**Kick-off memo: cart AGV with a touchscreen column**

Machine shops lose hours to people walking parts between stations. They want a small driverless cart with a flat deck and a touchscreen on a column. A worker loads it by hand, taps a destination, and it drives there. We expect to build 150 a year.

**Load and size**
- Payload 100 kg in one 400 × 300 mm tote, its centre up to 150 mm above the deck. Half of that may rest on the front edge while the tote is slid on.
- Deck no higher than 450 mm. Overall height at most 1,450 mm, so that people see over it.
- Width at most 600 mm. It must turn on the spot within a 1,000 mm circle.
- Empty mass at most 90 kg, for customers' mezzanine floors.

**Driving**
- At least 1 m/s when loaded.
- Ramps of 5%, forwards and in reverse.
- Drive must hold over floor waves of 8 mm.

**Power**
- 24 V, to suit customers' chargers. One eight-hour shift at an average draw of 110 W.
- One person must be able to change the battery without unloading the deck.

**People and surroundings**
- People will lean on it. It must take 300 N downwards on the far corner of the screen's housing, and 300 N pushed against either flank without jamming a wheel.
- Dry indoor halls, IP20.
- ISO 3691-4 for driverless trucks applies. The cart must stop for people in its path, and have emergency stops.

**Cost**
- Works cost €8,500 a cart. Tooling may take no more than €50 of that in the first year.

Processes and suppliers are open. Please come back with a layout, the sums behind it, and an honest list of what it doesn't do.

---

**What the numbers ask for**

I size for about 80 kg empty and 180 kg loaded. A 5% ramp takes 180 × 9.81 × 0.05 = 88 N. Rolling resistance at 3.5% adds 62 N, so the drive must pull about 150 N either way. The hardest structural case is the 300 N on the console, because it acts at the end of a tall column.

**Turning inside one metre**

Two driven wheels steer by their speed difference, which needs no steering gear. If they stood 100 mm from one end, a 500 mm wide body could be only about 540 mm long before its far corners left the circle. That is a short base under a tall column. With the axle at mid-length, a 710 × 500 mm body with 25 mm corners sweeps 2 × (√(330² + 225²) + 25) = 849 mm.

**Castors carry, drive wheels grip**

Six wheels fixed to one frame would lift the drive wheels off an 8 mm wave. Carrying the body on the drive wheels and springing the castors would let the column sway. So four 75 mm castors are bolted rigidly to the frame, and each drive wheel hangs on a sprung trailing arm.

The arm pivots 150 mm ahead of the axle. Its spring acts 70 mm from the pivot: 12.8 N/mm × 29 mm × 70/150 = 173 N. With 43 N of the drive's own weight, the wheel presses with 216 N. It varies by 26 N over 9 mm of travel each way. Rubber buffers end the travel.

Thrust acts 72 mm below the pivot, so it loads the wheel going forward and unloads it in reverse. At friction 0.6 the pair can pull 2 × 0.6 × 216 / 0.712 = 364 N forward, but only 2 × 0.6 × 216 / 1.288 = 201 N in reverse. With the arms 9 mm down, the springs are weakest and the lever is 81 mm; reverse still gives about 170 N.

**A drive that fits the width**

A 60 mm servo motor with brake and encoder is 135 mm long, and the arm's inner face is 155 mm from the centre line. That leaves 20 mm for a straight gearhead. Even a 600 mm wide cart would leave only 70 mm, too little for two stages and a motor flange. Right-angle gearboxes let both motors point forward.

At 25:1 each motor gives 0.64 × 25 × 0.94 = 15 N·m, or 300 N for the pair on 200 mm wheels. At 115 rpm the cart does 1.2 m/s. A wheel slips at about 20 N·m, half the gearbox's 40 N·m limit.

Each axle is C45 steel and runs in two 6005 bearings, so the gearbox shaft carries torque only. With a sideways skid at friction 0.6, the outer bearing sees up to (340 × 46.4 + 204 × 100) / 19.4 = 1,865 N, well below its static rating of about 6.5 kN. Bearings and gearbox pilot share one housing, turned in one chucking. The tyre is polyurethane, cured on an aluminium hub.

**A frame of plates**

A welded tube frame needs a fixture, and machining afterwards where pivots and skins sit. I use 10 mm 6061 plate, routed, doweled and bolted. Plate edges take M5 frame screws and the skins' M3 screws directly. Frame and deck weigh about 34 kg. Steel half as thick would weigh about 49 kg, which breaks the 90 kg limit, and a 5 mm edge can't hold an M5 thread.

**One scanner, and a deck that overhangs it**

Two corner scanners would see all round, but the cost aim leads me to one. It stands at the front of a slot between 235 and 275 mm high, open in front and along both sides back to the middle. No post may cross that slot. The front half of the deck therefore hangs on two bearers, bolted to the side frames behind it. The slot's floor is phenolic laminate, which grows with heat much as the plate below it does, so it stays flat under the beam.

The drives lie below the slot, the battery behind it, computer and control board above it. This stack puts the deck at 400 mm.

**The column**

It stands at the rear edge, clear of the load. Two hollow 30 × 60 mm profiles run between solid blocks. Their screw ports take M8 bolts, so the mast needs no welding. The console slopes at 25° towards someone standing behind the cart, with a stop button beside the screen. A second stop button is on the rear panel.

The beacon stands on a bracket welded to the column's right side, 900 mm above the floor, where it shows from behind too. On the deck it would take room from the tote, which could also hide it.

The leaning load acts 244 mm ahead of the uprights: 300 × 0.244 = 73 N·m. Two plate gussets lead this load past the sheet's knee into the head block.

**Skins without tools**

Moulded covers would need perhaps €30,000 of moulds, €200 a cart in the first year against €50 allowed. The skins are 2 mm 5052 sheet, laser-cut, with only the end panels rolled round the corners. Guards, shelves and console are laser-cut and bent. Axles, hubs and housings are turned, posts and uprights sawn from extruded profile. The special tools are the tyre mould and the dies for these profiles.

A push on a flank must not reach the tyre, so a rail spans each wheel behind the side cover, and a post and a guard back it higher up.

**Bought parts and leads**

Motors, gearboxes, castors, scanner, safety relay, drive, screen and battery are bought. Leads to the screen climb through 20 mm holes in the column blocks. Motor leads arch over the gearboxes with slack for the arms. The battery's leads hang in a loop that follows the tray.

**Building and servicing it**

The servo drive and then the two wheel drives go on the base plate. Side frames come down over the gearboxes, then bridges, flank rails and castors. The mid plate with scanner, the upper bay and the mast follow, then harness, battery, skins and deck.

For a battery change, two locks free the rear door and two screws free the tray. A plunger stops the tray after 175 mm, and is pulled to take it right out.

**Check against the brief**

- Payload 100 kg: missed for a tote at the deck's side edge. On an uneven floor one castor may hang free. With the tote on the centre line, another then carries half of the castors' load, (180 × 9.81 − 2 × 216) / 2 = 667 N, and a hard stop brings that to about its 736 N rating. With the tote 100 mm off the line it carries 667 + 981 × 100 / 320, about 970 N. The castors must be rated for 125 kg each, or 1,226 N, as a hard stop adds about 70 N; they may raise the deck.
- Tote: met. The free deck is 670 × 500 mm.
- Half the load on the front edge: met. The load tips with about 60 N·m about the front castors, and the cart's weight, less the drive springs' lift, holds about 120. Nothing stands in the tote's way from the front. If it is left at the front edge, its centre is still 27 mm behind the castors' contact, which adds 981 × 0.027 = 26 N·m to the 120. A stop at friction 0.6 pulls with at most 201 + 62 = 263 N, about 0.46 m below the common centre of mass, and so tips with about 121 N·m.
- Deck height: met, 400 mm against 450. Overall height: met, 1,310 mm against 1,450. Width: met, 503 mm over screw heads against 600. Turning circle: met, 849 mm against 1,000.
- Mass: the budget is 70 kg and my sum of the pieces nearer 80. Both are under 90, but heavier castors, a second scanner and feet come on top; to be weighed with them.
- Speed: met, 1.2 m/s against 1. Ramps: met at friction 0.6, about 170 N at the worst against 150. At 0.5 the grip is only 150 N, so friction is to be measured on customers' floors, and the springs made stiffer if it falls short. Floor waves: met, 9 mm of travel against 8.
- 24 V and shift: met with a new battery, 25.6 × 40 / 110 = 9.3 h. Once aged below 8 / 9.3 = 86% of its capacity, it no longer lasts the shift and must be replaced. Battery change: met, 9.5 kg drawn out at the rear, below the loaded deck.
- 300 N on the console: to be tested. I estimate 65 MPa at the knee, with higher peaks at the welds.
- 300 N on a flank: to be tested. I estimate 400 N before the tyre touches.
- IP20: to be tested.
- ISO 3691-4: missed in part. The beam passes over anyone lying lower than about 240 mm. Nothing safety-rated looks backwards, so reverse is held to 0.3 m/s. Two safety scanners at opposite corners must replace the one, with beams low enough to meet a person lying down; skins and posts there have to make room. Stopping distances are to be tested. There are two emergency stops, but both sit at the rear: their reach from the front, past a tote, has to be checked, and a third added there if it fails.
- Cost: not costed. Flat skins and few special tools serve it; the second scanner doesn't. Quotes are needed for the cart's €8,500, and for the tyre mould and two dies, which may take 150 × €50 = €7,500.

Other limits: the castors can't climb a 10 mm sill from rest. I estimate that a pull of about 100 N at the console, backward or sideways, tips the empty cart. Feet just high enough for ramps and waves must reach out behind and beside the castors, as far as the 600 mm width and the 1,000 mm circle allow. Sideways they then hold at most 80 × 9.81 × 0.3 / 1.3 = 181 N, so a hard pull can still tip the cart. A plate on the column's rear warns of it but doesn't cure it, so this stays open: I have to ask you whether the column may be lower, or the feet wider than 600 mm. The feet are to be tested. Their place has to be worked out so that nobody at the screen trips over them or gets a toe under them. A switched-off cart stays braked. Breaker and fuses lie behind a screwed side cover.

The model that follows doesn't have the stronger castors, the two scanners and the feet yet. Its release waits for them, because they keep people safe.

design.py (build123d, millimetres) builds the pieces and their assembly, and ends with product, the parts list, where each made piece names the folder of its shop programs. Its other words: bodies: what moves as one, the first standing still; joins: how the copies of a body hold; joints: a tree, each at 0 in the pose drawn; after: joints that move first; holds_by: the pair that keeps a setting, or hand, or load; lifts_off: kept on by its weight, or free to be pulled out; stops: copies that meet at the end of a range; couples: gears, screws, belts and cables; rolls: how it runs on the floor; springs: their two ends; cables: drawn only; order: each copy with the way it comes from, and how far; show: about six seconds of the product at work; along: threaded on before the wire is fixed; carries: the load of its use; yearly: how many are made in a year; spec: the ratings, loads, sizes and flows of such a product; drives: what moves each axis; tools: tool points with their payload; unit: two parts of one bought reducer or screw. Part 1 of 4:

FILE: design.py
"""Cart AGV with touchscreen column: two drive wheels on sprung rockers, four corner castors, a bolted plate frame and sheet skins."""

import math

from build123d import *


# x runs forward, y to the left, z up from the floor.
RIGHT, LEFT = -1, 1
SIDES = (RIGHT, LEFT)

# Metric screws
PITCH = {3: 0.5, 4: 0.7, 5: 0.8, 6: 1, 8: 1.25}
CLEAR = {3: 3.4, 4: 4.5, 5: 5.5, 6: 6.6, 8: 9}
KEY = {3: 2.5, 4: 3, 5: 4, 6: 5, 8: 6}
CAP_HEAD = {3: 5.5, 4: 7, 5: 8.5, 6: 10, 8: 13}  # ISO 4762
BUTTON_HEAD = {3: 5.7, 4: 7.6, 5: 9.5, 6: 10.5, 8: 14}  # ISO 7380
SUNK_HEAD = 2.24  # ISO 10642, times the thread
CLINCH = {4: (5.4, 7.9), 5: (6.4, 8.7)}  # self-clinching nuts: shank, body
STANDOFF_D, STANDOFF_H = 4.2, 8
LEAD_IN = 0.5
DOWEL, DOWEL_L, DOWEL_DEEP, DOWEL_CLEAR, DOWEL_SLOT = 5, 16, 10, 5.1, 8  # ISO 2338

# Chassis
LENGTH, WIDTH, CORNER = 710, 500, 25
SKIN, SEAM = 2, 0.3
SKIRT_Z, BAND_Z, DECK_Z = 35, 275, 400
DECK_T, FLOOR_T = 6, 6
PLATE = 10  # all frame plates
END_X, SIDE_Y = LENGTH / 2 - SKIN, WIDTH / 2 - SKIN
CORNER_X, CORNER_Y = LENGTH / 2 - CORNER, WIDTH / 2 - CORNER
BASE_Z, BRIDGE_Z, MID_Z, ROOF_Z = 38, 100, 219, 276  # undersides of the plates
TOP_Z = DECK_Z - DECK_T - PLATE
BASE_TOP, BRIDGE_TOP, MID_TOP, ROOF_TOP, TOP_TOP = (z + PLATE for z in (BASE_Z, BRIDGE_Z, MID_Z, ROOF_Z, TOP_Z))
SKIN_TOP = TOP_TOP - SEAM
SLOT_X = -15  # rear end of the scanner slot
SHELF_X = -35  # rear edge of mid plate and slot roof
INSIDE_R, WINDOW_R = 7, 15

# Side frames, bearers and bridges
FRAME_Y = 128
FRAME_MID = FRAME_Y + PLATE / 2
BEARER_MID = FRAME_MID + PLATE
FRAME_END, FRAME_FOOT, FRAME_FRONT = 335, 191, SLOT_X - SKIN
FRAME_ARCH = (-42, 42, BASE_Z, 150)
FRAME_RECESS = (-LENGTH / 2, -290, 168, 364)
FRAME_WINDOWS = [(-150, -75, 64, 100), (-135, -40, 165, 275), (-272, -168, 268, 362), (62, 172, 72, 178), (198, 315, 130, 198)]
BEARER_X = (-150, FRAME_END)
BEARER_WINDOWS = [(15, 160, 310, 360), (180, 315, 310, 360)]
BRIDGE_X, BRIDGE_Y, BRIDGE_NOTCH = FRAME_FOOT + INSIDE_R, 205, (180, 240, -105, 105)
MID_WINDOWS = [(0, 240, -115, 115), (30, 315, 152, 226), (30, 315, -226, -152)]
ROOF_WINDOW, BRIDGE_WINDOW = (15, 315, -120, 120), (258, 315, -85, 85)
POCKET_DEEP = 6
BASE_POCKETS = [(-330, -200, 5, 75), (200, 330, 5, 75), (-35, 42, 5, 115), (66, 185, 5, 115), (-40, 60, 148, 185), (-180, -120, 148, 228)]  # on both sides
ROOF_POCKETS = [(-15, 300, 160, 225)]  # on both sides
TOP_WINDOWS = [(-275, -40, -118, 118), (-5, 322, -122, 122), (-280, 280, 156, 228), (-280, 280, -228, -156)]
BASE_SCREW_X, BRIDGE_SCREW_X, MID_SCREW_X = (-170, -60, 75, 125, 175), (211, 320), (30, 190, 320)
ROOF_SCREW_X, FRAME_TOP_X, BEARER_TOP_X = (30, 170, 310), (-300, -200, -100), (-60, 60, 190, 310)
LAP_X, LAP_Z, LAP_PITCH = (-130, -40), 335, 58
FRAME_DOWEL_X = (-115, 100)  # of two dowels, the first stands in a slot
WALL_SCREW_Z = 255
EDGE_THREAD = 12

# Corner posts and the screws that show
POST_X, POST_Y = 338, 233
POST_LEG, POST_BACK_X, POST_BACK_Y, POST_DOWEL = 10, 12, 19, (347, 221)
DECK_SCREW, FLOOR_SCREW = (300, 223), (10, 215)
SIDE_SCREW_X, END_SCREW_Y = 325, 213
LONG_SCREW_X, CROSS_SCREW_Y, SHELF_SCREW_X = 158, 108, (-24, 184)
REAR_POST_SIDE_Z, REAR_POST_END_Z = (64, 166, 265, 313, 362), (64, 313, 362)
LOWER_POST_Z, UPPER_POST_Z = (83, 184), (295, 375)

# Side covers and their lights
ARCH_X, ARCH_Z, ARCH_R = -210, 258, 119
RING_D, DISC_D = 122, 102
LINE_W, LINE_Z, LINE_END, KNEE_D = 13, 137, 285, 19
RELIEF_X, RELIEF_H = 110, 5  # in the lower edge, over the wheel
BACKING_LAP, TAPE = 8, 0.5
STRIP_W, STRIP_T, STRIP_TOP = 5, 2, 186

# Sonars
SONAR_Z, SONAR_SIDE_X, SONAR_END_Y = 75, (-245, 283), 165
EYE_D, EYE_PITCH, EYE_H = 16, 26, 12
HOLDER_T, HOLDER_W, HOLDER_H, HOLDER_FOOT, HOLDER_EAR, HOLDER_SCREW = EYE_H - SKIN, 50, 40, 68, 6, 29.5
EYE_PLAY, SONAR_BOARD, SONAR_SCREW, SONAR_PILOT, SONAR_PLUG = 0.4, (45, 20, 1.6), (20.5, 8.25), (1.7, 7), (10, 15, -14)

# Door and rear fittings
DOOR_W, DOOR_Z, DOOR_TOP, DOOR_GAP = 436, 95, 295, 1
TAB_Y, DOOR_STOPS, TAB_W, TAB_LAP = (-95, 0, 95), [(180, DOOR_TOP), (47.5, DOOR_Z)], 40, 20
DOOR_TILT, KEEPER_T, KEEPER_L, KEEPER_H, KEEPER_FOOT, KEEPER_SCREW = 12, 2, 230, 36, 24, 12
KEEPER_X = 2 * SKIN * math.cos(math.radians(DOOR_TILT)) + TAB_LAP * math.sin(math.radians(DOOR_TILT)) - LENGTH / 2
LOCK_Y, LOCK_Z, LOCK_D, LOCK_FLATS, LOCK_PULL, LOCK_CAM = 148, 261, 19, 16, 4, 42
REAR_STOP = (-148, 344)
STOP_HOLE, STOP_COLLAR_H, STOP_TRAVEL, STOP_RISE, STOP_DEEP = 22.3, 12, 4, 28, 42
START_BUTTON, START_D = (36, 326), 12
USB_SOCKETS, USB_SCREWS = [(87, 355), (87, 340), (87, 325), (136, 325)], 28
SMA_Y, SMA_Z, SMA_D = (-20, -42, -64, -86), 345, 6.35
AERIAL_OUT, AERIAL_L, AERIAL_ANGLES = 32, 66, (231, 9)
CHARGE_SOCKET, CHARGE_HOLE, CHARGE_FLANGE, CHARGE_SCREWS, CHARGE_DEEP = (-176, 335), 24, (26, 31), (19, 24), 24  # XLR, D size, in the front band

# Drives; along each axle, z counts outward from the rocker's inner face
WHEEL_D, WHEEL_W, HUB_D, TRACK = 200, 40, 170, 436
AXLE_Z = WHEEL_D / 2
ROCKER_Y, ROCKER_T = 155, 30
ROCKER_MID = ROCKER_Y + ROCKER_T / 2
HOUSING_D, HOUSING_PLAY, HOUSING_START, HOUSING_L, HOUSING_FLANGE = 58, 0.04, 0.3, 45, 82
BEARING_ID, BEARING_OD, BEARING_W, BEARING_SHOULDER = 25, 47, 12, 41  # 6005
SEAT_Z, SPACER_W, SLEEVE_BORE, SLEEVE_OD = 42, 7.4, 25.2, 31
OUTER_BEARING_Z = SEAT_Z - BEARING_W
INNER_BEARING_Z = OUTER_BEARING_Z - SPACER_W - BEARING_W
CLIP_GROOVE, CLIP_SLOT, CLIP_T = 23.9, 1.3, 1.2  # DIN 471 25 x 1.2
UNDERCUT = 24.6  # run-out for the grinding wheel
WHEEL_IN = TRACK / 2 - WHEEL_W / 2 - ROCKER_Y
WEB, RIM, KEYING_W, KEYING_DEEP = 10, 7, 20, 2
FLANGE_Z = WHEEL_IN + WHEEL_W - WEB
AXLE_START, AXLE_NECK, AXLE_FLANGE, AXLE_FLANGE_T, AXLE_PILOT, AXLE_RELIEF, AXLE_BORE_END = 7, 30, 60, 10, 8, 20, 40
WHEEL_PCD, WHEEL_SCREWS = 47, 6
SERVO, SERVO_PILOT, SERVO_PCD, SERVO_SHAFT = 60, 50, 70, 14  # standard 60 mm servo and gearbox faces
KEY_W, KEY_L, KEY_Z, KEYWAY_TO = 5, 25, 20.5, 9.3  # DIN 6885
GEAR_CORNER, GEAR_FLANGE_X, RATIO = 90, 70, 25
PILOT_DEEP, GEAR_SCREW_Z, KEY_ACCESS = 3.5, 37, 12
MOTOR_Y = ROCKER_Y - GEAR_CORNER
MOTOR_L, BRAKE_L, ENCODER_L, MOTOR_FLANGE, SOCKET_H = 75, 35, 25, 7, 12
MOTOR_SOCKETS = (55, MOTOR_L + BRAKE_L / 2, MOTOR_L + BRAKE_L + ENCODER_L / 2)

# Castors
CASTOR_X, CASTOR_Y, WELL_R = 262, 160, 74
CASTOR_D, CASTOR_W, CASTOR_TRAIL, CASTOR_HUB, CASTOR_AXLE, CASTOR_T, CASTOR_RACE, CASTOR_RACE_H = 75, 25, 30, 32, 8, 2.5, 50, 9
CASTOR_PLATE, CASTOR_HOLES = (67, 77), (51.5, 61.5)

# Rockers. The four castors carry the body, and each spring presses its drive wheel on the floor:
# 12.8 N/mm x 29 mm x 70/150, and 43 N of the drive's own weight, give 216 N, within 12% over the travel of 9 mm each way
PIVOT_X, PIVOT_Z, ROCKER_SWING = 150, 72, 3.5
BOSS_R, PIVOT_BOSS, WAIST_Z, TAIL_H = 36, 16, 112, 20
TAIL_X, TAIL_Z = -76, 76.5
ROCKER_HOLES = [(-52, 98, 20), (116, 84, 20)]
SPRING_X, SPRING_D, SPRING_WIRE, SPRING_COILS, SPRING_FREE, SPRING_FITTED = 80, 25, 3.5, 12, 93, 64
SPRING_SEAT, SPRING_SEAT_DEEP, ROD_D, ROD_L, ROD_WAY = 26, 4, 8, 175, 15
SPRING_Z = WAIST_Z - SPRING_SEAT_DEEP
CAP_D, CAP_T, CAP_SPIGOT, CAP_SPIGOT_L, CAP_BORE = 28, 4, 17.5, 8, 8.4
BUFFER_X, BUFFER_D, BUFFER_H, BUFFER_STUD, BUMP_GAP = -62, 25, 15, 6, 9.5
BUMP_Z = AXLE_Z + BOSS_R + BUMP_GAP + BUFFER_H
BUMP_POST_L = MID_Z - BUMP_Z
PIN_D, BUSH_OD, BUSH_L, BUSH_WALL = 16, 18, 12, 1
BRACKET_L, BRACKET_W, BRACKET_H, BRACKET_FLOOR, BRACKET_PLAY, BRACKET_SCREWS = 50, 56, 40, 6, 0.2, (34, 44)
BRACKET_GAP = ROCKER_T + 2 * (BUSH_WALL + BRACKET_PLAY)
EAR_MID = BRACKET_SCREWS[1] / 2
PIN_PLAY, PIN_HEAD, PIN_HEAD_T, PIN_GROOVE, PIN_GROOVE_W = 0.04, 22, 2, 14, 6
WHEEL_GAP = 3
WHEEL_CUT = (RELIEF_X, (TRACK - WHEEL_W) / 2 - WHEEL_GAP)

# Flank rails under the ends of both bridges, and flank posts under the mid plate
FLANK_NECK = (108, (TRACK + WHEEL_W) / 2 + WHEEL_GAP)
FLANK_ARM_Y, FLANK_EAR_Y, FLANK_END, FLANK_BEVEL, FLANK_SCREW_Y = (224, 204), 162, 224, 20, (172, 196)
FLANK_POST_AT = (105, SIDE_Y - BUFFER_D / 2 - 0.2)

# Wheel guards
GUARD_X, GUARD_Y, GUARD_W, GUARD_SCREW_X, GUARD_NOTCH = (-312, -112, -19), 193, 109.6, (-303, -26), (12, 40)
GUARD_RELIEF_Z, GUARD_RELIEF_DEEP = (118, 160), 5

# Battery
SHEET = 1.5
BEND_OUT = 2 * SHEET  # all square bends have an inner radius of one thickness
RAIL, RAIL_L, RAIL_SCREWS = 15, 245, 155
RAIL_X = RAIL_L / 2 - FRAME_END
TRAY_Z = BRIDGE_TOP + RAIL
TRAY_L, TRAY_W, TRAY_LIP, TRAY_STOP_W, TRAY_EAR, TRAY_EAR_Y, TRAY_EAR_DROP = RAIL_L + SHEET, 253, 24, 160, 25, 97.5, 27
TRAY_X, TRAY_PLAY, TRAY_TRAVEL = RAIL_X - SHEET / 2, 0.5, 175
RAIL_Z = (TRAY_Z - RAIL / 2, TRAY_Z + TRAY_LIP + TRAY_PLAY + RAIL / 2)  # the tray slides on the first, and the second holds its lip down
PLUNGER_AT, PLUNGER_D, PLUNGER_PITCH, PLUNGER_THREAD, PLUNGER_PIN, PLUNGER_TRAVEL, PLUNGER_SLOT = (-302, 137), 12, 1.5, 20, 6, 6, 8
BATTERY = (242, 180, 160)
BATTERY_Z = TRAY_Z + SHEET
STRAP_X, STRAP_W, STRAP_FOOT, STRAP_SCREW_Y = (-295, -140), 30, 112, 103
PAD_L, PAD_T, PAD_SQUEEZE = 170, 6, 1.8
STRAP_H, STRAP_Y = BATTERY[2] + PAD_T - PAD_SQUEEZE + SHEET, BATTERY[1] / 2 + 0.5 + SHEET / 2
BATTERY_PLUG, BATTERY_PLUG_AT = (30, 24, 14), (-71, 104)

# Harness shelf, over the battery
HARNESS_X, HARNESS_Z, HARNESS_FLANGE, HARNESS_SCREW_X, HARNESS_SCREW_Z = (-289, -88), 297, 20, (-281, -152), 285
TIE_HOLE, TIE_PITCH, TIE_HOLES = 5, 25, (7, 9)

# Switchgear on top-hat rails 35 x 7.5 (EN 60715), packed between two end clamps: width, height, depth
DIN_X, DIN_Z, DIN_L, DIN_SCREWS, DIN_H, DIN_SPARE = -204, 205, 180, 100, 7.5, 3
DIN_Y = FRAME_Y + PLATE
END_CLAMP = (8, 44, 30)


def packed(*devices):
    """Each device of a row with the x of its middle put first, from the rear clamp to the front one."""
    row = [END_CLAMP, *devices, END_CLAMP]
    return [(DIN_X - DIN_L / 2 + DIN_SPARE + sum(before[0] for before in row[:k]) + size[0] / 2, *size) for k, size in enumerate(row)]


REAR_CLAMP, BREAKER, CONTACTOR, PRECHARGE, TERMINALS, FUSES, RIGHT_CLAMP = packed((35.5, 85, 68), (44.5, 77, 85), (17.5, 77, 65), (24, 60, 60), (36, 60, 55))
_, CONVERTER, POWER_RELAY, SAFETY_RELAY, SPEED_MONITOR, LEFT_CLAMP = packed((52.5, 90, 55), (17.5, 85, 65), (45, 96, 90), (22.5, 96, 90))

# Electronics
SERVO_DRIVE_X, SERVO_DRIVE, SERVO_DRIVE_SCREWS, SERVO_DRIVE_PLUG_X = -117, (135, 170, 35), (100, 184), -62
TRAY_PLATE, TRAY_PLATE_X, TRAY_PLATE_SCREWS = (340, 270), 165, (320, 240)
BAY_Z = ROOF_TOP + SKIN
COMPUTER_AT, COMPUTER, COMPUTER_SCREWS = (255, 0), (120, 170, 50), (90, 183)
ROUTER_AT, ROUTER, ROUTER_SCREWS = (85, 70), (80, 68, 26), 80
BOARD_AT, BOARD, BOARD_T, BOARD_SCREWS = (80, -78), (120, 90), 1.6, (112, 82)
BOARD_Z = BAY_Z + STANDOFF_H
BOARD_PLUGS = {"sonar 1": (-53, -24), "sonar 2": (-53, -8), "sonar 3": (-53, 8), "sonar 4": (-53, 24),
               "safety": (-40, 38), "supply": (-22, 38), "can": (-7, 38), "battery": (9, 38), "computer": (34, 38),
               "right light": (-38, -38), "left light": (-26, -38), "beacon": (-11, -38)}
SCANNER_X, SCANNER, SCANNER_Z, SCANNER_BODY, SCANNER_H, SCANNER_SCREWS, SCANNER_CUT = 300, 80, 177, 58, 95, 60, 84
SCANNER_PLUGS, SCANNER_PLUG_Z = {"network": -20, "safety": 4}, 30
CRADLE_T, CRADLE_L, CRADLE_W, CRADLE_FOOT, CRADLE_SCREWS = 2, 72, 87, 66, (48, 114)

# Nylon P-clips; their screw and their end are measured from the cable's skin
P_CLIP_T, P_CLIP_W, P_CLIP_SCREW, P_CLIP_END = 1.2, 10, 8, 13
SONAR_LEAD, STOP_LEAD, SCANNER_LEAD = 4, 5, 6
STOP_BUNDLE, SCANNER_BUNDLE, SCREEN_BUNDLE, BATTERY_BUNDLE = 10, 12, 12, 11
FRAME_CLIP_X, FRAME_CLIP_Z, SHELF_CLIP, BATTERY_CLIP_AT = (-270, -160, 10, 170), 190, (-18, -22), (-281, 268)
UPRIGHT_CLIP_Y, UPRIGHT_CLIP_Z, UPRIGHT_PILOT = 45.5, 120, 3

# Column and console; on the console, u runs up the slope from its lower edge
COLUMN_W, COLUMN_D, COLUMN_FLANGE = 270, 40, 33
COLUMN_X = -LENGTH / 2
BLOCK, FOOT_Z, HEAD_Z = 30, TOP_TOP, 1081
SHELL, NEST, WELD_GAP = 2, 0.3, 0.2  # the shells' thickness; play of sheets that lie one in the other, and of those that are welded
SHELL_OUT = 2 * SHELL
BLOCK_X = COLUMN_X + SHELL + BLOCK / 2
BLOCK_L = COLUMN_W - 2 * (SHELL + SHEET + NEST)  # the cover's flanges spring over its ends
COLUMN_SCREW_Y = (-100, 0, 100)
UPRIGHT_Y, UPRIGHT_W, UPRIGHT_CORES, CABLE_HOLE, CABLE_HOLE_Y = 70, 60, 30, 20, 22
UPRIGHT_WALL, UPRIGHT_BOSS, UPRIGHT_PORT, UPRIGHT_THREAD = 2.5, 16, 6.8, 23
UPRIGHT_L = HEAD_Z - FOOT_Z - BLOCK
CONSOLE_X, CONSOLE_Z, SLOPE = -305, 1195, 25
CONSOLE_L, CONSOLE_W, CONSOLE_T = 243, 400, 50
CONSOLE_SCREW_U, CONSOLE_SCREW_DOWN = (58.5, 184.5), 41
NECK_L, NECK_UNDER, COVER_LIP = 55, 33.5, 18
BRACE_T, BRACE_FROM, BRACE_TO, BRACE_ACCESS = 3, -25, 44, 10
BRACE_DOWN = CONSOLE_T - SHEET - NEST - BRACE_T  # its upper face, under the console's top
CONSOLE_WEB_U, CONSOLE_WEB_Y, WELD_LAND = 20, 100, 3.5
GUSSET_Y, GUSSET_T, GUSSET_FOOT, GUSSET_RELIEF, GUSSET_SCREW_X = 107, 5, 18, 3, (-344, -330)
SCREEN_AT, SCREEN, GLASS = (118, 38), (220, 282, 18), (158, 211)
SCREEN_KEYS, SCREEN_KEY, SCREEN_KEY_PITCH, SCREEN_KEY_U = 5, (5, 10, 0.8), 15, -97
SCREEN_BACK, SCREEN_SCREWS, GLASS_ROOM = (190, 256, 30), (206, 160), 1.2
CONSOLE_STOP, LEGEND_D, LEGEND_T = (120, -158), 62, 1
RELEASE_AT, RELEASE_D, RELEASE_DEEP = (185, CONSOLE_STOP[1]), 16, 32  # key switch under the console
TIP_PLATE, TIP_PLATE_Z = (160, 60, 0.5), 1030
BEACON_AT, BEACON_Z, BEACON_D, BEACON_BASE, BEACON_H = (-310, -183), 900, 86, 54, 137
BEACON_TAB, BEACON_TAB_H, BEACON_EXIT = (-38, -13), 30, (-332, 885)  # the lead leaves the column's right cheek at this x and z
BEACON_SEAM, BEACON_CROWN, BEACON_RIBS, BEACON_RIB_PITCH = 20, 12, 8, 5
BEACON_PCD, BEACON_THREAD, BEACON_PLUG = 60, 12, 11

UP, DOWN = (Align.CENTER, Align.CENTER, Align.MIN), (Align.CENTER, Align.CENTER, Align.MAX)
CUT = Mode.SUBTRACT
CONSOLE = Location((CONSOLE_X, 0, CONSOLE_Z), (0, -SLOPE, 0))


# ---------------------------------------------------------------- patterns and features

def both(xs, y):
    """Each x, on the right and on the left."""
    return [(x, side * y) for side in SIDES for x in xs]


def grid(size, at=(0, 0)):
    """The four corners of a rectangle."""
    return [(at[0] + x, at[1] + y) for x, y in both((-size[0] / 2, size[0] / 2), size[1] / 2)]


def circle(d, count, start=0):
    """Points spaced evenly on a circle."""
    turns = [math.radians(start + 360 * k / count) for k in range(count)]
    return [(d / 2 * math.cos(a), d / 2 * math.sin(a)) for a in turns]


def facing(points, way):
    """Places whose z axis points the given way."""
    return [Location(Plane(origin=p, z_dir=way)) for p in points]


def above(points, z):
    return [Pos(x, y, z) for x, y in points]


def below(points, z):
    return facing([(x, y, z) for x, y in points], (0, 0, -1))


def slope_z(x, down=0):
    """Height at x of the console's top, or of a plane that far under it."""
    return CONSOLE_Z + (x - CONSOLE_X) * math.tan(math.radians(SLOPE)) - down / math.cos(math.radians(SLOPE))


def drill(places, d, depth):
    with Locations(*places):
        Cylinder(d / 2, depth, align=DOWN, mode=CUT)


def tap(places, d, depth):
    """A blind thread, drilled three pitches deeper."""
    drill(places, d, depth)
    drill(places, d - PITCH[d], depth + 3 * PITCH[d])


def countersink(places, d, depth):
    drill(places, CLEAR[d], depth)
    with Locations(*places):
        Cone(d / 2, SUNK_HEAD * d / 2, (SUNK_HEAD - 1) * d / 2, align=DOWN, mode=CUT)


def lead_in(places, d):
    """The chamfer at the mouth of a bore."""
    with Locations(*places):
        Cone(d / 2, d / 2 + LEAD_IN, LEAD_IN, align=DOWN, mode=CUT)


def dowel_holes(slots, rounds, z, d=DOWEL_CLEAR, turn=0):
    """Through a plate: round holes, and slots that point at them and take up the error in two dowels' distance."""
    drill(above(rounds, z), d, z)
    with BuildSketch() as plan:
        with Locations(*slots):
            SlotOverall(DOWEL_SLOT, DOWEL_CLEAR, rotation=turn)
    extrude(plan.sketch, amount=z, mode=CUT)


def holes(points, d):
    with Locations(*points):
        Circle(d / 2, mode=CUT)


def patch(x0, x1, y0, y1, r=0, mode=Mode.ADD):
    """A rectangle in a sketch, by its edges."""
    with Locations(((x0 + x1) / 2, (y0 + y1) / 2)):
        RectangleRounded(x1 - x0, y1 - y0, r, mode=mode) if r else Rectangle(x1 - x0, y1 - y0, mode=mode)


def brick(x0, x1, y0, y1, z0, z1, mode=Mode.ADD):
    """A box, by its faces."""
    with Locations(((x0 + x1) / 2, (y0 + y1) / 2, (z0 + z1) / 2)):
        Box(abs(x1 - x0), abs(y1 - y0), abs(z1 - z0), mode=mode)


def rod(d, z0, z1, mode=Mode.ADD):
    """A cylinder about z."""
    with Locations((0, 0, (z0 + z1) / 2)):
        Cylinder(d / 2, abs(z1 - z0), mode=mode)


def hexagon(flats, z0, z1, mode=Mode.ADD):
    """A hexagonal prism about z."""
    with BuildSketch(Plane.XY.offset(z0)) as section:
        RegularPolygon(flats / 2, 6, major_radius=False)
    extrude(section.sketch, amount=z1 - z0, mode=mode)


def turned(points):
    """Revolves an outline of (radius, z) about z."""
    with BuildSketch(Plane.XZ) as section:
        Polygon(*points, align=None)
    revolve(section.sketch, Axis.Z)


def folded(plane, points, t=SHEET):
    """The section of a sheet with square bends, from the corners of its middle line."""
    path = [Vector(p) for p in points]
    lefts = [Vector(0, 0, t / 2).cross((b - a).normalized()) for a, b in zip(path, path[1:])]
    mitres = [lefts[0], *(a + b for a, b in zip(lefts, lefts[1:])), lefts[-1]]
    with BuildSketch() as section:
        Polygon(*[p - m for p, m in zip(path, mitres)], *reversed([p + m for p, m in zip(path, mitres)]), align=None)
        for corner, a, b in zip(path[1:], lefts, lefts[1:]):
            inward = (a + b) * math.copysign(1, a.cross(b).Z)
            for p, radius in ((corner + inward, t), (corner - inward, 2 * t)):
                fillet(near(section.vertices(), [(p.X, p.Y)]), radius)
    return plane * section.sketch


def near(shapes, points):
    """The vertices of a sketch that lie at the given points."""
    return [v for v in shapes if any(math.hypot(v.X - x, v.Y - y) < 0.01 for x, y in points)]


def on_both_sides(rectangles):
    return [(x0, x1, *sorted((side * y0, side * y1))) for side in SIDES for x0, x1, y0, y1 in rectangles]


def pockets(rectangles):
    """Lightening pockets in the top of a plate, on the right and on the left."""
    with BuildSketch(Plane.XY.offset(PLATE)) as plan:
        for rectangle in on_both_sides(rectangles):
            patch(*rectangle, WINDOW_R)
    extrude(plan.sketch, amount=-POCKET_DEEP, mode=CUT)


def skin_threads(side_x, ends):
    """M3 threads for the skins in the edges of a plate."""
    for side in SIDES:
        tap(facing([(x, side * SIDE_Y, PLATE / 2) for x in side_x], (0, side, 0)), 3, PLATE)
    for end in ends:
        tap(facing([(end * END_X, side * CROSS_SCREW_Y, PLATE / 2) for side in SIDES], (end, 0, 0)), 3, PLATE)


# ---------------------------------------------------------------- where the screws stand

POSTS, FRONT_POSTS = grid((2 * POST_X, 2 * POST_Y)), both([POST_X], POST_Y)
CASTORS = grid((2 * CASTOR_X, 2 * CASTOR_Y))
BRACKET_HOLES = [p for side in SIDES for p in grid(BRACKET_SCREWS, (PIVOT_X, side * ROCKER_MID))]
BRACKET_DOWELS = [(PIVOT_X, side * ROCKER_MID + k * EAR_MID) for side in SIDES for k in SIDES]
POST_DOWELS, FRONT_POST_DOWELS = grid((2 * POST_DOWEL[0], 2 * POST_DOWEL[1])), both(POST_DOWEL[:1], POST_DOWEL[1])
LAP_BOLTS, LAP_DOWELS = [(x, LAP_Z + k * LAP_PITCH / 2) for x in LAP_X for k in SIDES], [(x, LAP_Z) for x in LAP_X]
BUFFERS, BUMP_POSTS, SPRINGS = (both([x], ROCKER_MID) for x in (BUFFER_X, 0, SPRING_X))
FLANK_POSTS = both(FLANK_POST_AT[:1], FLANK_POST_AT[1])
FLANK_HOLES = [(end * BRIDGE_SCREW_X[0], y) for end in SIDES for y in FLANK_SCREW_Y]
HARNESS_HOLES = [(x, HARNESS_SCREW_Z) for x in HARNESS_SCREW_X]
KEEPER_HOLES = [(KEEPER_X + KEEPER_SCREW, y) for y in TAB_Y]
DRIVE_HOLES = grid(SERVO_DRIVE_SCREWS, (SERVO_DRIVE_X, 0))
TOP_HOLES = both(FRAME_TOP_X, FRAME_MID) + both(BEARER_TOP_X, BEARER_MID)
DECK_HOLES = grid((2 * DECK_SCREW[0], 2 * DECK_SCREW[1]))
FLOOR_HOLES = both([FLOOR_SCREW[0]], FLOOR_SCREW[1])
CRADLE_HOLES = grid(CRADLE_SCREWS, (SCANNER_X, 0))
PLATE_HOLES = grid(TRAY_PLATE_SCREWS, (TRAY_PLATE_X, 0))
UNIT_HOLES = grid(COMPUTER_SCREWS, COMPUTER_AT) + [(ROUTER_AT[0], ROUTER_AT[1] + side * ROUTER_SCREWS / 2) for side in SIDES]
BOARD_HOLES = grid(BOARD_SCREWS, BOARD_AT)
CORE_Y = [side * UPRIGHT_Y + k * UPRIGHT_CORES / 2 for side in SIDES for k in SIDES]
MAST_HOLES = [(BLOCK_X, y) for y in CORE_Y]
RAIL_HOLES = [(RAIL_X + k * RAIL_SCREWS / 2, z) for z in RAIL_Z for k in SIDES]
DIN_HOLES = [(DIN_X + k * DIN_SCREWS / 2, DIN_Z) for k in SIDES]
STRAP_HOLES = both(STRAP_X, STRAP_SCREW_Y)
BEACON_HOLES = [(BEACON_AT[0] + x, BEACON_AT[1] + y) for x, y in circle(BEACON_PCD, 3)]
SERVO_HOLES = circle(SERVO_PCD, 4, 45)
SCANNER_HOLES = grid((SCANNER_SCREWS, SCANNER_SCREWS))
CHARGE_HOLES = [(-k * CHARGE_SCREWS[0] / 2, k * CHARGE_SCREWS[1] / 2) for k in SIDES]
SONAR_HOLES = [(k * SONAR_SCREW[0], k * SONAR_SCREW[1]) for k in SIDES]
UPRIGHT_CLIPS = (UPRIGHT_CLIP_Z, UPRIGHT_L - UPRIGHT_CLIP_Z)
BLOCK_Z = (FOOT_Z + BLOCK / 2, HEAD_Z + BLOCK / 2)
USB_HOLES = [(y + k * USB_SCREWS / 2, z) for y, z in USB_SOCKETS for k in SIDES]

BAND_SCREWS = ([(-SIDE_SCREW_X, z) for z in REAR_POST_SIDE_Z if z > BAND_Z] + [(SIDE_SCREW_X, z) for z in UPPER_POST_Z]
               + [(k * LONG_SCREW_X, TOP_Z + PLATE / 2) for k in SIDES] + [(x, ROOF_Z + PLATE / 2) for x in SHELF_SCREW_X])
COVER_SCREWS = ([(-SIDE_SCREW_X, z) for z in REAR_POST_SIDE_Z if z < BAND_Z] + [(SIDE_SCREW_X, z) for z in LOWER_POST_Z]
                + [(k * LONG_SCREW_X, BASE_Z + PLATE / 2) for k in SIDES] + [(x, MID_Z + PLATE / 2) for x in SHELF_SCREW_X])


def end_screws(post_z, plate_z):
    """Screws of an end skin, as (y, z): into the posts and into the edges of the plates."""
    return [(side * END_SCREW_Y, z) for side in SIDES for z in post_z] + [(side * CROSS_SCREW_Y, z + PLATE / 2) for side in SIDES for z in plate_z]


REAR_SCREWS = end_screws(REAR_POST_END_Z, (BASE_Z, TOP_Z))
FRONT_BAND_SCREWS = end_screws(UPPER_POST_Z, (ROOF_Z, TOP_Z))
FRONT_COVER_SCREWS = end_screws(LOWER_POST_Z, (BASE_Z, MID_Z))


def on_side(side, x, z, y=WIDTH / 2):
    """A place on a flank: z outward, y up."""
    return Location(Plane((x, side * y, z), x_dir=(-side, 0, 0), z_dir=(0, side, 0)))


def on_end(end, y, z, x=LENGTH / 2):
    """A place on the rear (-1) or front (1): z outward, y up."""
    return Location(Plane((end * x, y, z), x_dir=(0, end, 0), z_dir=(end, 0, 0)))


def on_rear(points):
    return [on_end(-1, y, z) for y, z in points]


def upright(side, y, t):
    """Places a plate drawn in (x, z) with its inner face at side * y."""
    return Location(Plane.XZ.offset(y if side == RIGHT else -y - t))


SONARS = ([on_side(side, x, SONAR_Z, SIDE_Y) for side in SIDES for x in SONAR_SIDE_X]
          + [on_end(end, side * SONAR_END_Y, SONAR_Z, END_X) for end in SIDES for side in SIDES])
HOLDER_HOLES = [tuple((place * Pos(k * HOLDER_SCREW, 0, -HOLDER_T / 2)).position)[:2] for place in SONARS for k in SIDES]
DRIVES = [Location(Plane((0, side * ROCKER_Y, AXLE_Z), x_dir=(1, 0, 0), z_dir=(0, side, 0))) for side in SIDES]
MOTORS = [on_end(-1, side * MOTOR_Y, AXLE_Z, -GEAR_FLANGE_X) for side in SIDES]
GEAR_INPUT = Location(Plane((0, 0, -GEAR_CORNER), x_dir=(0, 1, 0), z_dir=(1, 0, 0)))
KEY_HOLES = [GEAR_INPUT * facing([(k * 3, k * 10.5, 53)], (k, 0, 0))[0] for k in (1, -1)]
HUB_SCREW = KEY_HOLES[0]
ACCESS_HOLES = [(p.X, p.Y) for drive in DRIVES for p in ((drive * hole).position for hole in KEY_HOLES) if p.Z < AXLE_Z]
LOCKS = on_rear([(side * LOCK_Y, LOCK_Z) for side in SIDES])
STOPS = [on_end(-1, *REAR_STOP), CONSOLE * Pos(*CONSOLE_STOP, LEGEND_T)]
STOP_PANELS = (SKIN, SHELL + LEGEND_T)
JACKS = on_rear([(y, SMA_Z) for y in SMA_Y])
SCREEN_PLACE = CONSOLE * Pos(*SCREEN_AT)


def console_sides(y):
    return [CONSOLE * p for side in SIDES for p in facing([(u, side * y, -CONSOLE_SCREW_DOWN) for u in CONSOLE_SCREW_U], (0, side, 0))]


# ---------------------------------------------------------------- frame

def make_base_plate():
    with BuildPart() as plate:
        with BuildSketch() as plan:
            RectangleRounded(2 * END_X, 2 * SIDE_Y, CORNER - 1)
            with Locations(*both([0], WHEEL_CUT[1] + WHEEL_W)):
                RectangleRounded(2 * WHEEL_CUT[0], 2 * WHEEL_W, INSIDE_R, mode=CUT)
            holes(CASTORS, 2 * WELL_R)
        extrude(amount=PLATE)
        pockets(BASE_POCKETS)
        drill(above(both(BASE_SCREW_X, FRAME_MID), PLATE), CLEAR[5], PLATE)
        drill(above(BRACKET_HOLES, PLATE), CLEAR[6], PLATE)
        countersink(below(POSTS, 0), 6, PLATE)
        dowel_holes(both(FRAME_DOWEL_X[:1], FRAME_MID), both(FRAME_DOWEL_X[1:], FRAME_MID) + POST_DOWELS, PLATE)
        dowel_holes(BRACKET_DOWELS[::2], BRACKET_DOWELS[1::2], PLATE, DOWEL, 90)
        drill(above(ACCESS_HOLES, PLATE), KEY_ACCESS, PLATE)  # for the key that frees a motor's shaft
        drill(above(BUFFERS, PLATE), BUFFER_STUD, PLATE)
        drill(above(SPRINGS, PLATE), ROD_D, PLATE)
        drill(above(DRIVE_HOLES + KEEPER_HOLES, PLATE), 4, PLATE)
        drill(above(HOLDER_HOLES, PLATE), 3, PLATE)
        skin_threads((-LONG_SCREW_X, LONG_SCREW_X), SIDES)
    return plate.part


def make_side_frame():
    steps = [(-FRAME_FOOT, BRIDGE_TOP), (FRAME_FOOT, BRIDGE_TOP), (FRAME_FRONT, MID_Z)]
    with BuildPart() as frame:
        with BuildSketch() as outline:
            patch(-FRAME_FOOT, FRAME_FOOT, BASE_TOP, BRIDGE_TOP)
            patch(-FRAME_END, FRAME_END, BRIDGE_TOP, MID_Z)
            patch(-FRAME_END, FRAME_FRONT, MID_Z, TOP_Z)
            fillet(near(outline.vertices(), steps), INSIDE_R)
            patch(*FRAME_ARCH, INSIDE_R, CUT)  # over the gearbox
            for window in (FRAME_RECESS, *FRAME_WINDOWS):
                patch(*window, WINDOW_R, CUT)
        extrude(amount=PLATE)
        drill(above(LAP_BOLTS, PLATE), 8, PLATE)
        drill(above(LAP_DOWELS, PLATE), DOWEL, PLATE)
        drill(facing([(x, BASE_TOP, PLATE / 2) for x in FRAME_DOWEL_X], (0, -1, 0)), DOWEL, DOWEL_DEEP)
        drill(above([PLUNGER_AT], PLATE), PLUNGER_D, PLATE)
        drill(above(RAIL_HOLES + DIN_HOLES, PLATE), 5, PLATE)
        drill(above([(x, FRAME_CLIP_Z) for x in FRAME_CLIP_X] + [BATTERY_CLIP_AT] + HARNESS_HOLES, PLATE), 4, PLATE)
        under = [(x, BASE_TOP) for x in BASE_SCREW_X] + [(end * x, BRIDGE_TOP) for end in SIDES for x in BRIDGE_SCREW_X]
        over = [(x, MID_Z) for x in MID_SCREW_X] + [(x, TOP_Z) for x in FRAME_TOP_X]
        for points, way in ((under, (0, -1, 0)), (over, (0, 1, 0)), ([(FRAME_FRONT, WALL_SCREW_Z)], (1, 0, 0))):
            tap(facing([(x, z, PLATE / 2) for x, z in points], way), 5, EDGE_THREAD)
    return frame.part


def make_castor_bridge():
    """Carries two castors; the same piece front and rear."""
    with BuildPart() as bridge:
        with BuildSketch():
            patch(BRIDGE_X, FRAME_END, -BRIDGE_Y, BRIDGE_Y, INSIDE_R)
            patch(*BRIDGE_NOTCH, WINDOW_R, CUT)
            patch(*BRIDGE_WINDOW, WINDOW_R, CUT)
        extrude(amount=PLATE)
        drill(above(both(BRIDGE_SCREW_X, FRAME_MID), PLATE), CLEAR[5], PLATE)
        drill(above(both([-GUARD_SCREW_X[0]], GUARD_Y), PLATE), 4, PLATE)
        drill(above([p for y in FLANK_SCREW_Y for p in both(BRIDGE_SCREW_X[:1], y)], PLATE), 5, PLATE)
        drill(above([p for side in SIDES for p in grid(CASTOR_HOLES, (CASTOR_X, side * CASTOR_Y))], PLATE), 8, PLATE)
        tap(facing([(FRAME_END, side * TRAY_EAR_Y, PLATE / 2) for side in SIDES], (1, 0, 0)), 5, EDGE_THREAD)
    return bridge.part


def make_flank_rail():
    """Spans the drive wheel from bridge to bridge, and backs the side cover under its light line; the same piece right and left."""
    inside = [FLANK_NECK, (BRIDGE_X, FLANK_ARM_Y[1])]
    outside = [(FLANK_NECK[0], FLANK_ARM_Y[0]), (BRIDGE_X, FLANK_EAR_Y), (FLANK_END, FLANK_EAR_Y), (FLANK_END, SIDE_Y - FLANK_BEVEL), (FLANK_END - FLANK_BEVEL, SIDE_Y)]
    half = [inside[0], outside[0], inside[1], *outside[1:]]
    with BuildPart() as rail:
        with BuildSketch() as plan:
            Polygon(*half, *[(-x, y) for x, y in reversed(half)], align=None)
            for corners, radius in ((inside, INSIDE_R), (outside, 4)):
                fillet(near(plan.vertices(), [(end * x, y) for end in SIDES for x, y in corners]), radius)
        extrude(amount=PLATE)
        drill(above(FLANK_HOLES, PLATE), CLEAR[5], PLATE)
    return rail.part


def shelf_plan(windows):
    """Outline of mid plate and slot roof, notched round the side frames."""
    with BuildSketch() as plan:
        RectangleRounded(2 * END_X, 2 * SIDE_Y, CORNER - 1)
        patch(-LENGTH, SHELF_X, -WIDTH, WIDTH, mode=CUT)
        with Locations(*both([SHELF_X], FRAME_MID)):
            SlotOverall(2 * (FRAME_FRONT - SHELF_X + 2 * INSIDE_R), 2 * INSIDE_R, mode=CUT)
        for window in windows:
            patch(*window, WINDOW_R, CUT)
    return plan.sketch


def make_mid_plate():
    with BuildPart() as plate:
        extrude(shelf_plan(MID_WINDOWS), amount=PLATE)
        with BuildSketch(Pos(SCANNER_X, 0)):
            RectangleRounded(SCANNER_CUT, SCANNER_CUT, INSIDE_R)
        extrude(amount=PLATE, mode=CUT)
        countersink(above(both(MID_SCREW_X, FRAME_MID), PLATE), 5, PLATE)
        countersink(above(BUMP_POSTS + FLANK_POSTS, PLATE), 6, PLATE)
        drill(above(CRADLE_HOLES, PLATE), 5, PLATE)
        drill(above([SHELF_CLIP] + both(GUARD_SCREW_X[1:], GUARD_Y), PLATE), 4, PLATE)
        drill(above(FRONT_POSTS, PLATE), CLEAR[6], PLATE)
        drill(above(FLOOR_HOLES, PLATE), 6, PLATE)
        skin_threads(SHELF_SCREW_X, [1])
    return plate.part


def make_slot_roof():
    with BuildPart() as plate:
        extrude(shelf_plan([ROOF_WINDOW]), amount=PLATE)
        pockets(ROOF_POCKETS)
        countersink(below(both(ROOF_SCREW_X, BEARER_MID), 0), 5, PLATE)
        countersink(below(FRONT_POSTS, 0), 6, PLATE)
        drill(above(FRONT_POST_DOWELS, PLATE), DOWEL_CLEAR, PLATE)
        drill(above(PLATE_HOLES, PLATE), 4, PLATE)
        skin_threads(SHELF_SCREW_X, [1])
    return plate.part


def make_deck_bearer():
    with BuildPart() as bearer:
        with BuildSketch():
            patch(*BEARER_X, ROOF_TOP, TOP_Z, 3)
            for window in BEARER_WINDOWS:
                patch(*window, WINDOW_R, CUT)
        extrude(amount=PLATE)
        drill(above(LAP_BOLTS, PLATE), CLEAR[8], PLATE)
        dowel_holes(LAP_DOWELS[:1], LAP_DOWELS[1:], PLATE)
        tap(facing([(x, ROOF_TOP, PLATE / 2) for x in ROOF_SCREW_X], (0, -1, 0)), 5, EDGE_THREAD)
        tap(facing([(x, TOP_Z, PLATE / 2) for x in BEARER_TOP_X], (0, 1, 0)), 5, EDGE_THREAD)
    return bearer.part


def make_top_frame():
    with BuildPart() as plate:
        with BuildSketch():
            RectangleRounded(2 * END_X, 2 * SIDE_Y, CORNER - 1)
            for window in TOP_WINDOWS:
                patch(*window, WINDOW_R, CUT)
        extrude(amount=PLATE)
        countersink(above(TOP_HOLES, PLATE), 5, PLATE)
        drill(above(POSTS, PLATE), CLEAR[6], PLATE)
        drill(above(DECK_HOLES, PLATE), 6, PLATE)
        drill(above(MAST_HOLES, PLATE), CLEAR[8], PLATE)
        drill(above(both([BLOCK_X], CABLE_HOLE_Y), PLATE), CABLE_HOLE, PLATE)
        skin_threads((-LONG_SCREW_X, LONG_SCREW_X), SIDES)
    return plate.part


def make_deck():
    with BuildPart() as deck:
        with BuildSketch():
            RectangleRounded(LENGTH, WIDTH, CORNER)
            patch(COLUMN_X - COLUMN_D, COLUMN_X + COLUMN_D + 1, -COLUMN_W / 2 - 1, COLUMN_W / 2 + 1, 3.5, CUT)
        extrude(amount=DECK_T)
        countersink(above(POSTS + DECK_HOLES, DECK_T), 6, DECK_T)
    return deck.part


def make_slot_floor():
    with BuildPart() as floor:
        with BuildSketch():
            RectangleRounded(LENGTH, WIDTH, CORNER)
            patch(-LENGTH, SLOT_X + SEAM, -WIDTH, WIDTH, mode=CUT)
            with Locations((SCANNER_X, 0)):
                RectangleRounded(SCANNER_CUT, SCANNER_CUT, INSIDE_R, mode=CUT)
        extrude(amount=FLOOR_T)
        countersink(above(FRONT_POSTS + FLOOR_HOLES, FLOOR_T), 6, FLOOR_T)
    return floor.part


def make_slot_wall():
    with BuildPart() as wall:
        with BuildSketch():
            patch(SEAM - SIDE_Y, SIDE_Y - SEAM, MID_TOP + SEAM, ROOF_Z - SEAM, 1)
            holes([(side * FRAME_MID, WALL_SCREW_Z) for side in SIDES], CLEAR[5])
        extrude(amount=SKIN)
    return wall.part


POST_PIN = (POST_DOWEL[0] - CORNER_X, POST_DOWEL[1] - CORNER_Y)

def post(length, side_z, end_z):
    """A corner post of one extruded section, about the centre of the corner's radius."""
    r, inner = CORNER - SKIN, CORNER - SKIN - POST_LEG
    port = (POST_X - CORNER_X, POST_Y - CORNER_Y)
    with BuildPart() as bar:
        with BuildSketch() as section:
            Polygon((r, r), (-POST_BACK_X, r), (-POST_BACK_X, inner), (POST_LEG - POST_BACK_X, inner), (POST_LEG - POST_BACK_X, 7),
                    (inner, -8), (inner, -POST_BACK_Y), (r, -POST_BACK_Y), align=None)
            fillet(near(section.vertices(), [(r, r)]), r + 1)
        extrude(amount=length)
        tap(above([port], length) + below([port], 0), 6, 17)
        drill(above([POST_PIN], length) + below([POST_PIN], 0), DOWEL, DOWEL_DEEP)  # a dowel in the lower end clocks the post
        drill(facing([(SIDE_SCREW_X - CORNER_X, r, z) for z in side_z], (0, 1, 0)), 3, POST_LEG)
        drill(facing([(r, END_SCREW_Y - CORNER_Y, z) for z in end_z], (1, 0, 0)), 3, POST_LEG)
    return bar.part


def make_right_rear_post():
    return post(TOP_Z - BASE_TOP, [z - BASE_TOP for z in REAR_POST_SIDE_Z], [z - BASE_TOP for z in REAR_POST_END_Z])


def make_left_rear_post():
    return mirror(make_right_rear_post(), Plane.XZ)


def make_lower_front_post():
    heights = [z - BASE_TOP for z in LOWER_POST_Z]
    return post(MID_Z - BASE_TOP, heights, heights)


def make_upper_front_post():
    heights = [z - ROOF_TOP for z in UPPER_POST_Z]
    return post(TOP_Z - ROOF_TOP, heights, heights)


# ---------------------------------------------------------------- skins

def end_skin(z0, z1, screws):
    """A panel with both ends rolled round the corners, drawn as at the front: its face at x = 0."""
    with BuildPart() as skin:
        with BuildSketch(Plane.XY.offset(z0)):
            with Locations((-LENGTH / 2, 0)):
                RectangleRounded(LENGTH, WIDTH, CORNER)
                RectangleRounded(LENGTH - 2 * SKIN, WIDTH - 2 * SKIN, CORNER - SKIN, mode=CUT)
            patch(-CORNER, 0, -WIDTH, WIDTH, mode=Mode.INTERSECT)
        extrude(amount=z1 - z0)
        with BuildSketch(Plane.YZ):
            with Locations(*screws):
                Circle(CLEAR[3] / 2)
        extrude(amount=-SKIN, mode=CUT)
    return skin.part


def from_behind(points):
    """Places on the rear, for an end skin that is turned half round."""
    return [(-y, z) for y, z in points]


def make_rear_surround():
    with BuildPart() as skin:
        add(end_skin(SKIRT_Z, SKIN_TOP, REAR_SCREWS + from_behind(USB_HOLES)))
        with BuildSketch(Plane.YZ):
            patch(-DOOR_W / 2, DOOR_W / 2, DOOR_Z, DOOR_TOP, 1)
            with Locations(*[(side * SONAR_END_Y, SONAR_Z) for side in SIDES]):
                SlotCenterToCenter(EYE_PITCH, EYE_D + 1)
            with Locations(*from_behind(USB_SOCKETS)):
                RectangleRounded(14, 6.5, 1)  # USB type A
            for points, d in (([REAR_STOP], STOP_HOLE), ([START_BUTTON], START_D + 0.2), ([(y, SMA_Z) for y in SMA_Y], 6.5)):
                with Locations(*from_behind(points)):
                    Circle(d / 2)
        extrude(amount=-SKIN, mode=CUT)
    return skin.part


def make_front_band():
    with BuildPart() as skin:
        add(end_skin(BAND_Z, SKIN_TOP, FRONT_BAND_SCREWS))
        with BuildSketch(Plane.YZ * Pos(*CHARGE_SOCKET)):
            Circle(CHARGE_HOLE / 2)
            with Locations(*CHARGE_HOLES):
                Circle(CLEAR[3] / 2)
        extrude(amount=-SKIN, mode=CUT)
    return skin.part


def make_front_cover():
    with BuildPart() as skin:
        add(end_skin(SKIRT_Z, MID_TOP - SEAM, FRONT_COVER_SCREWS))
        with BuildSketch(Plane.YZ):
            with Locations(*[(side * SONAR_END_Y, SONAR_Z) for side in SIDES]):
                SlotCenterToCenter(EYE_PITCH, EYE_D + 1)
        extrude(amount=-SKIN, mode=CUT)
    return skin.part


def make_side_band():
    with BuildPart() as band:
        with BuildSketch():
            patch(SEAM - CORNER_X, CORNER_X - SEAM, BAND_Z, SKIN_TOP)
            holes([(ARCH_X, ARCH_Z)], 2 * (ARCH_R + SEAM))
            holes(BAND_SCREWS, CLEAR[3])
        extrude(amount=SKIN)
    return band.part


def light_outline(more):
    """Ring, stem and line of the side light, grown all round."""
    with BuildSketch() as outline:
        with Locations((ARCH_X, ARCH_Z)):
            Circle(RING_D / 2 + more)
        with Locations((ARCH_X, LINE_Z)):
            Circle(KNEE_D / 2 + more)
        patch(ARCH_X - LINE_W / 2 - more, ARCH_X + LINE_W / 2 + more, LINE_Z, ARCH_Z)
        with Locations(((ARCH_X + LINE_END - LINE_W / 2) / 2, LINE_Z)):
            SlotCenterToCenter(LINE_END - LINE_W / 2 - ARCH_X, LINE_W + 2 * more)
    return outline.sketch


def make_side_cover():
    with BuildPart() as cover:
        with BuildSketch():
            patch(SEAM - CORNER_X, CORNER_X - SEAM, SKIRT_Z, MID_TOP - SEAM)
            patch(SEAM - CORNER_X, SLOT_X, SKIRT_Z, BAND_Z - SEAM)
            with Locations((ARCH_X, ARCH_Z)):
                Circle(ARCH_R)
            with Locations((0, SKIRT_Z)):
                Trapezoid(2 * (RELIEF_X + RELIEF_H), RELIEF_H, 45, align=(Align.CENTER, Align.MIN), mode=CUT)
            add(light_outline(0), mode=CUT)
            holes([(x + k * EYE_PITCH / 2, SONAR_Z) for x in SONAR_SIDE_X for k in SIDES], EYE_D + 1)
            holes(COVER_SCREWS, CLEAR[3])
        extrude(amount=SKIN)
    return cover.part


def make_light_guide():
    with BuildPart() as guide:
        with BuildSketch():
            add(light_outline(-SEAM))
            holes([(ARCH_X, ARCH_Z)], DISC_D + 2 * SEAM)
        extrude(amount=SKIN)
    return guide.part


def make_light_backing():
    """Lit from behind at the ring, and from its edge along stem and line; unlit it is clear, and the tyre shows through it."""
    with BuildPart() as backing:
        extrude(light_outline(BACKING_LAP), amount=SKIN)
    return backing.part


def make_light_tape():
    """Clear double-sided foam tape, which lets acrylic and aluminium grow apart."""
    with BuildPart() as tape:
        extrude(light_outline(BACKING_LAP), amount=TAPE)
    return tape.part


def make_side_disc():
    with BuildPart() as disc:
        Cylinder(DISC_D / 2, SKIN, align=UP)
    return disc.part


def make_door():
    with BuildPart() as door:
        with BuildSketch():
            patch(DOOR_GAP - DOOR_W / 2, DOOR_W / 2 - DOOR_GAP, DOOR_Z, DOOR_TOP - DOOR_GAP, 2)
        extrude(amount=SKIN)
        with BuildSketch():  # double-D holes of 19 mm cam locks
            with Locations(*[(side * LOCK_Y, LOCK_Z) for side in SIDES]):
                Circle(LOCK_D / 2 + 0.1)
            with Locations(*[(side * LOCK_Y + k * (LOCK_FLATS / 2 + 2.1), LOCK_Z) for side in SIDES for k in SIDES]):
                Rectangle(4, LOCK_D, mode=CUT)
        extrude(amount=SKIN, mode=CUT)
    return door.part


def make_door_tab():
    """Three on the door hook behind the sill; four more on the surround stop the door against them and its locks."""
    with BuildPart() as tab:
        with BuildSketch():
            RectangleRounded(TAB_W, 2 * TAB_LAP, 4)
        extrude(amount=SKIN)
    return tab.part


def make_door_keeper():
    """Takes the tips of the door's tabs when the door is tipped open."""
    mid = KEEPER_T / 2
    with BuildPart() as keeper:
        extrude(folded(Plane.XZ, [(mid, KEEPER_H), (mid, mid), (KEEPER_FOOT, mid)], KEEPER_T), amount=KEEPER_L / 2, both=True)
        drill(above([(KEEPER_SCREW, y) for y in TAB_Y], KEEPER_T), CLEAR[4], KEEPER_T)
    return keeper.part


def make_sonar_holder():
    foot = BASE_TOP - SONAR_Z
    with BuildPart() as holder:
        with BuildSketch() as outline:
            patch(-HOLDER_W / 2, HOLDER_W / 2, foot, foot + HOLDER_H)
            fillet(outline.vertices().group_by(Axis.Y)[-1], 8)
            patch(-HOLDER_FOOT / 2, HOLDER_FOOT / 2, foot, foot + HOLDER_EAR)
            holes([(k * EYE_PITCH / 2, 0) for k in SIDES], EYE_D + EYE_PLAY)
        extrude(amount=-HOLDER_T)
        drill(below(SONAR_HOLES, -HOLDER_T), *SONAR_PILOT)
        drill(facing([(k * HOLDER_SCREW, foot + HOLDER_EAR, -HOLDER_T / 2) for k in SIDES], (0, 1, 0)), CLEAR[3], HOLDER_EAR)
    return holder.part


# ---------------------------------------------------------------- drives and rockers

def make_rocker():
    """A trailing arm, from its pivot over the spring's seat and the wheel's bearing to the tail; the same piece right and left."""
    belly, back, keel, nose = AXLE_Z - BOSS_R, AXLE_Z + BOSS_R, PIVOT_Z - PIVOT_BOSS, PIVOT_X + PIVOT_BOSS
    tail = (TAIL_X, TAIL_Z)
    underside = [(-BOSS_R - 10, TAIL_Z), (-BOSS_R + 2, belly), (PIVOT_X - 40, belly), (PIVOT_X - 15, keel), (nose, keel)]
    top = [(nose, PIVOT_Z + PIVOT_BOSS), (SPRING_X + 20, WAIST_Z), (SPRING_X - 20, WAIST_Z), (BOSS_R, back), (-BOSS_R, back), (TAIL_X, TAIL_Z + TAIL_H)]
    seat = facing([(SPRING_X, WAIST_Z, ROCKER_T / 2)], (0, 1, 0))
    with BuildPart() as rocker:
        with BuildSketch() as outline:
            Polygon(tail, *underside, *top, align=None)
            fillet(near(outline.vertices(), [tail]), 3)
            fillet(near(outline.vertices(), underside + top), 12)
            for x, z, d in ROCKER_HOLES:
                holes([(x, z)], d)
            holes([(PIVOT_X, PIVOT_Z)], BUSH_OD)
            holes([(0, AXLE_Z)], HOUSING_D)
            holes([(x, AXLE_Z + z) for x, z in SERVO_HOLES], CLEAR[5])
        extrude(amount=ROCKER_T)
        for at, d in (((PIVOT_X, PIVOT_Z), BUSH_OD), ((0, AXLE_Z), HOUSING_D)):
            lead_in(below([at], 0) + above([at], ROCKER_T), d)
        drill(seat, ROD_WAY, WAIST_Z - belly)
        drill(seat, SPRING_SEAT, SPRING_SEAT_DEEP)
    return rocker.part


def make_rocker_spring():
    with BuildPart() as spring:
        rod(SPRING_D, 0, SPRING_FITTED)
        rod(SPRING_D - 2 * SPRING_WIRE, 0, SPRING_FITTED, CUT)
    return spring.part


def make_spring_cap():
    """Centres the spring on its rod; the nut above it sets the wheel's load."""
    with BuildPart() as cap:
        turned([(CAP_BORE / 2, CAP_T), (CAP_D / 2, CAP_T), (CAP_D / 2, 0), (CAP_SPIGOT / 2, 0), (CAP_SPIGOT / 2, 2 * LEAD_IN - CAP_SPIGOT_L),
                (CAP_SPIGOT / 2 - 2 * LEAD_IN, -CAP_SPIGOT_L), (CAP_BORE / 2, -CAP_SPIGOT_L)])
    return cap.part


def make_bump_post():
    """The same at both ends. Two hold buffers over the wheels' bearings; two more back the side covers above their light lines."""
    with BuildPart() as bar:
        rod(BUFFER_D, 0, BUMP_POST_L)
        tap(above([(0, 0)], BUMP_POST_L) + below([(0, 0)], 0), BUFFER_STUD, EDGE_THREAD)
    return bar.part


HOUSING_R = (HOUSING_D - HOUSING_PLAY) / 2


def make_bearing_housing():
    """Holds both bearings and the gearbox's pilot on one axis; the gearbox screws clamp it into the rocker."""
    with BuildPart() as housing:
        turned([(SERVO_PILOT / 2, HOUSING_START), (HOUSING_R - LEAD_IN, HOUSING_START), (HOUSING_R, HOUSING_START + LEAD_IN), (HOUSING_R, ROCKER_T),
                (HOUSING_FLANGE / 2, ROCKER_T), (HOUSING_FLANGE / 2, GEAR_SCREW_Z), (HOUSING_D / 2, GEAR_SCREW_Z), (HOUSING_D / 2, HOUSING_L),
                (BEARING_SHOULDER / 2, HOUSING_L), (BEARING_SHOULDER / 2, SEAT_Z), (BEARING_OD / 2, SEAT_Z), (BEARING_OD / 2, PILOT_DEEP), (SERVO_PILOT / 2, PILOT_DEEP)])
        lead_in(below([(0, 0)], HOUSING_START), SERVO_PILOT)
        lead_in(below([(0, 0)], PILOT_DEEP), BEARING_OD)
        drill(above(SERVO_HOLES, GEAR_SCREW_Z), CLEAR[5], GEAR_SCREW_Z - ROCKER_T)
    return housing.part
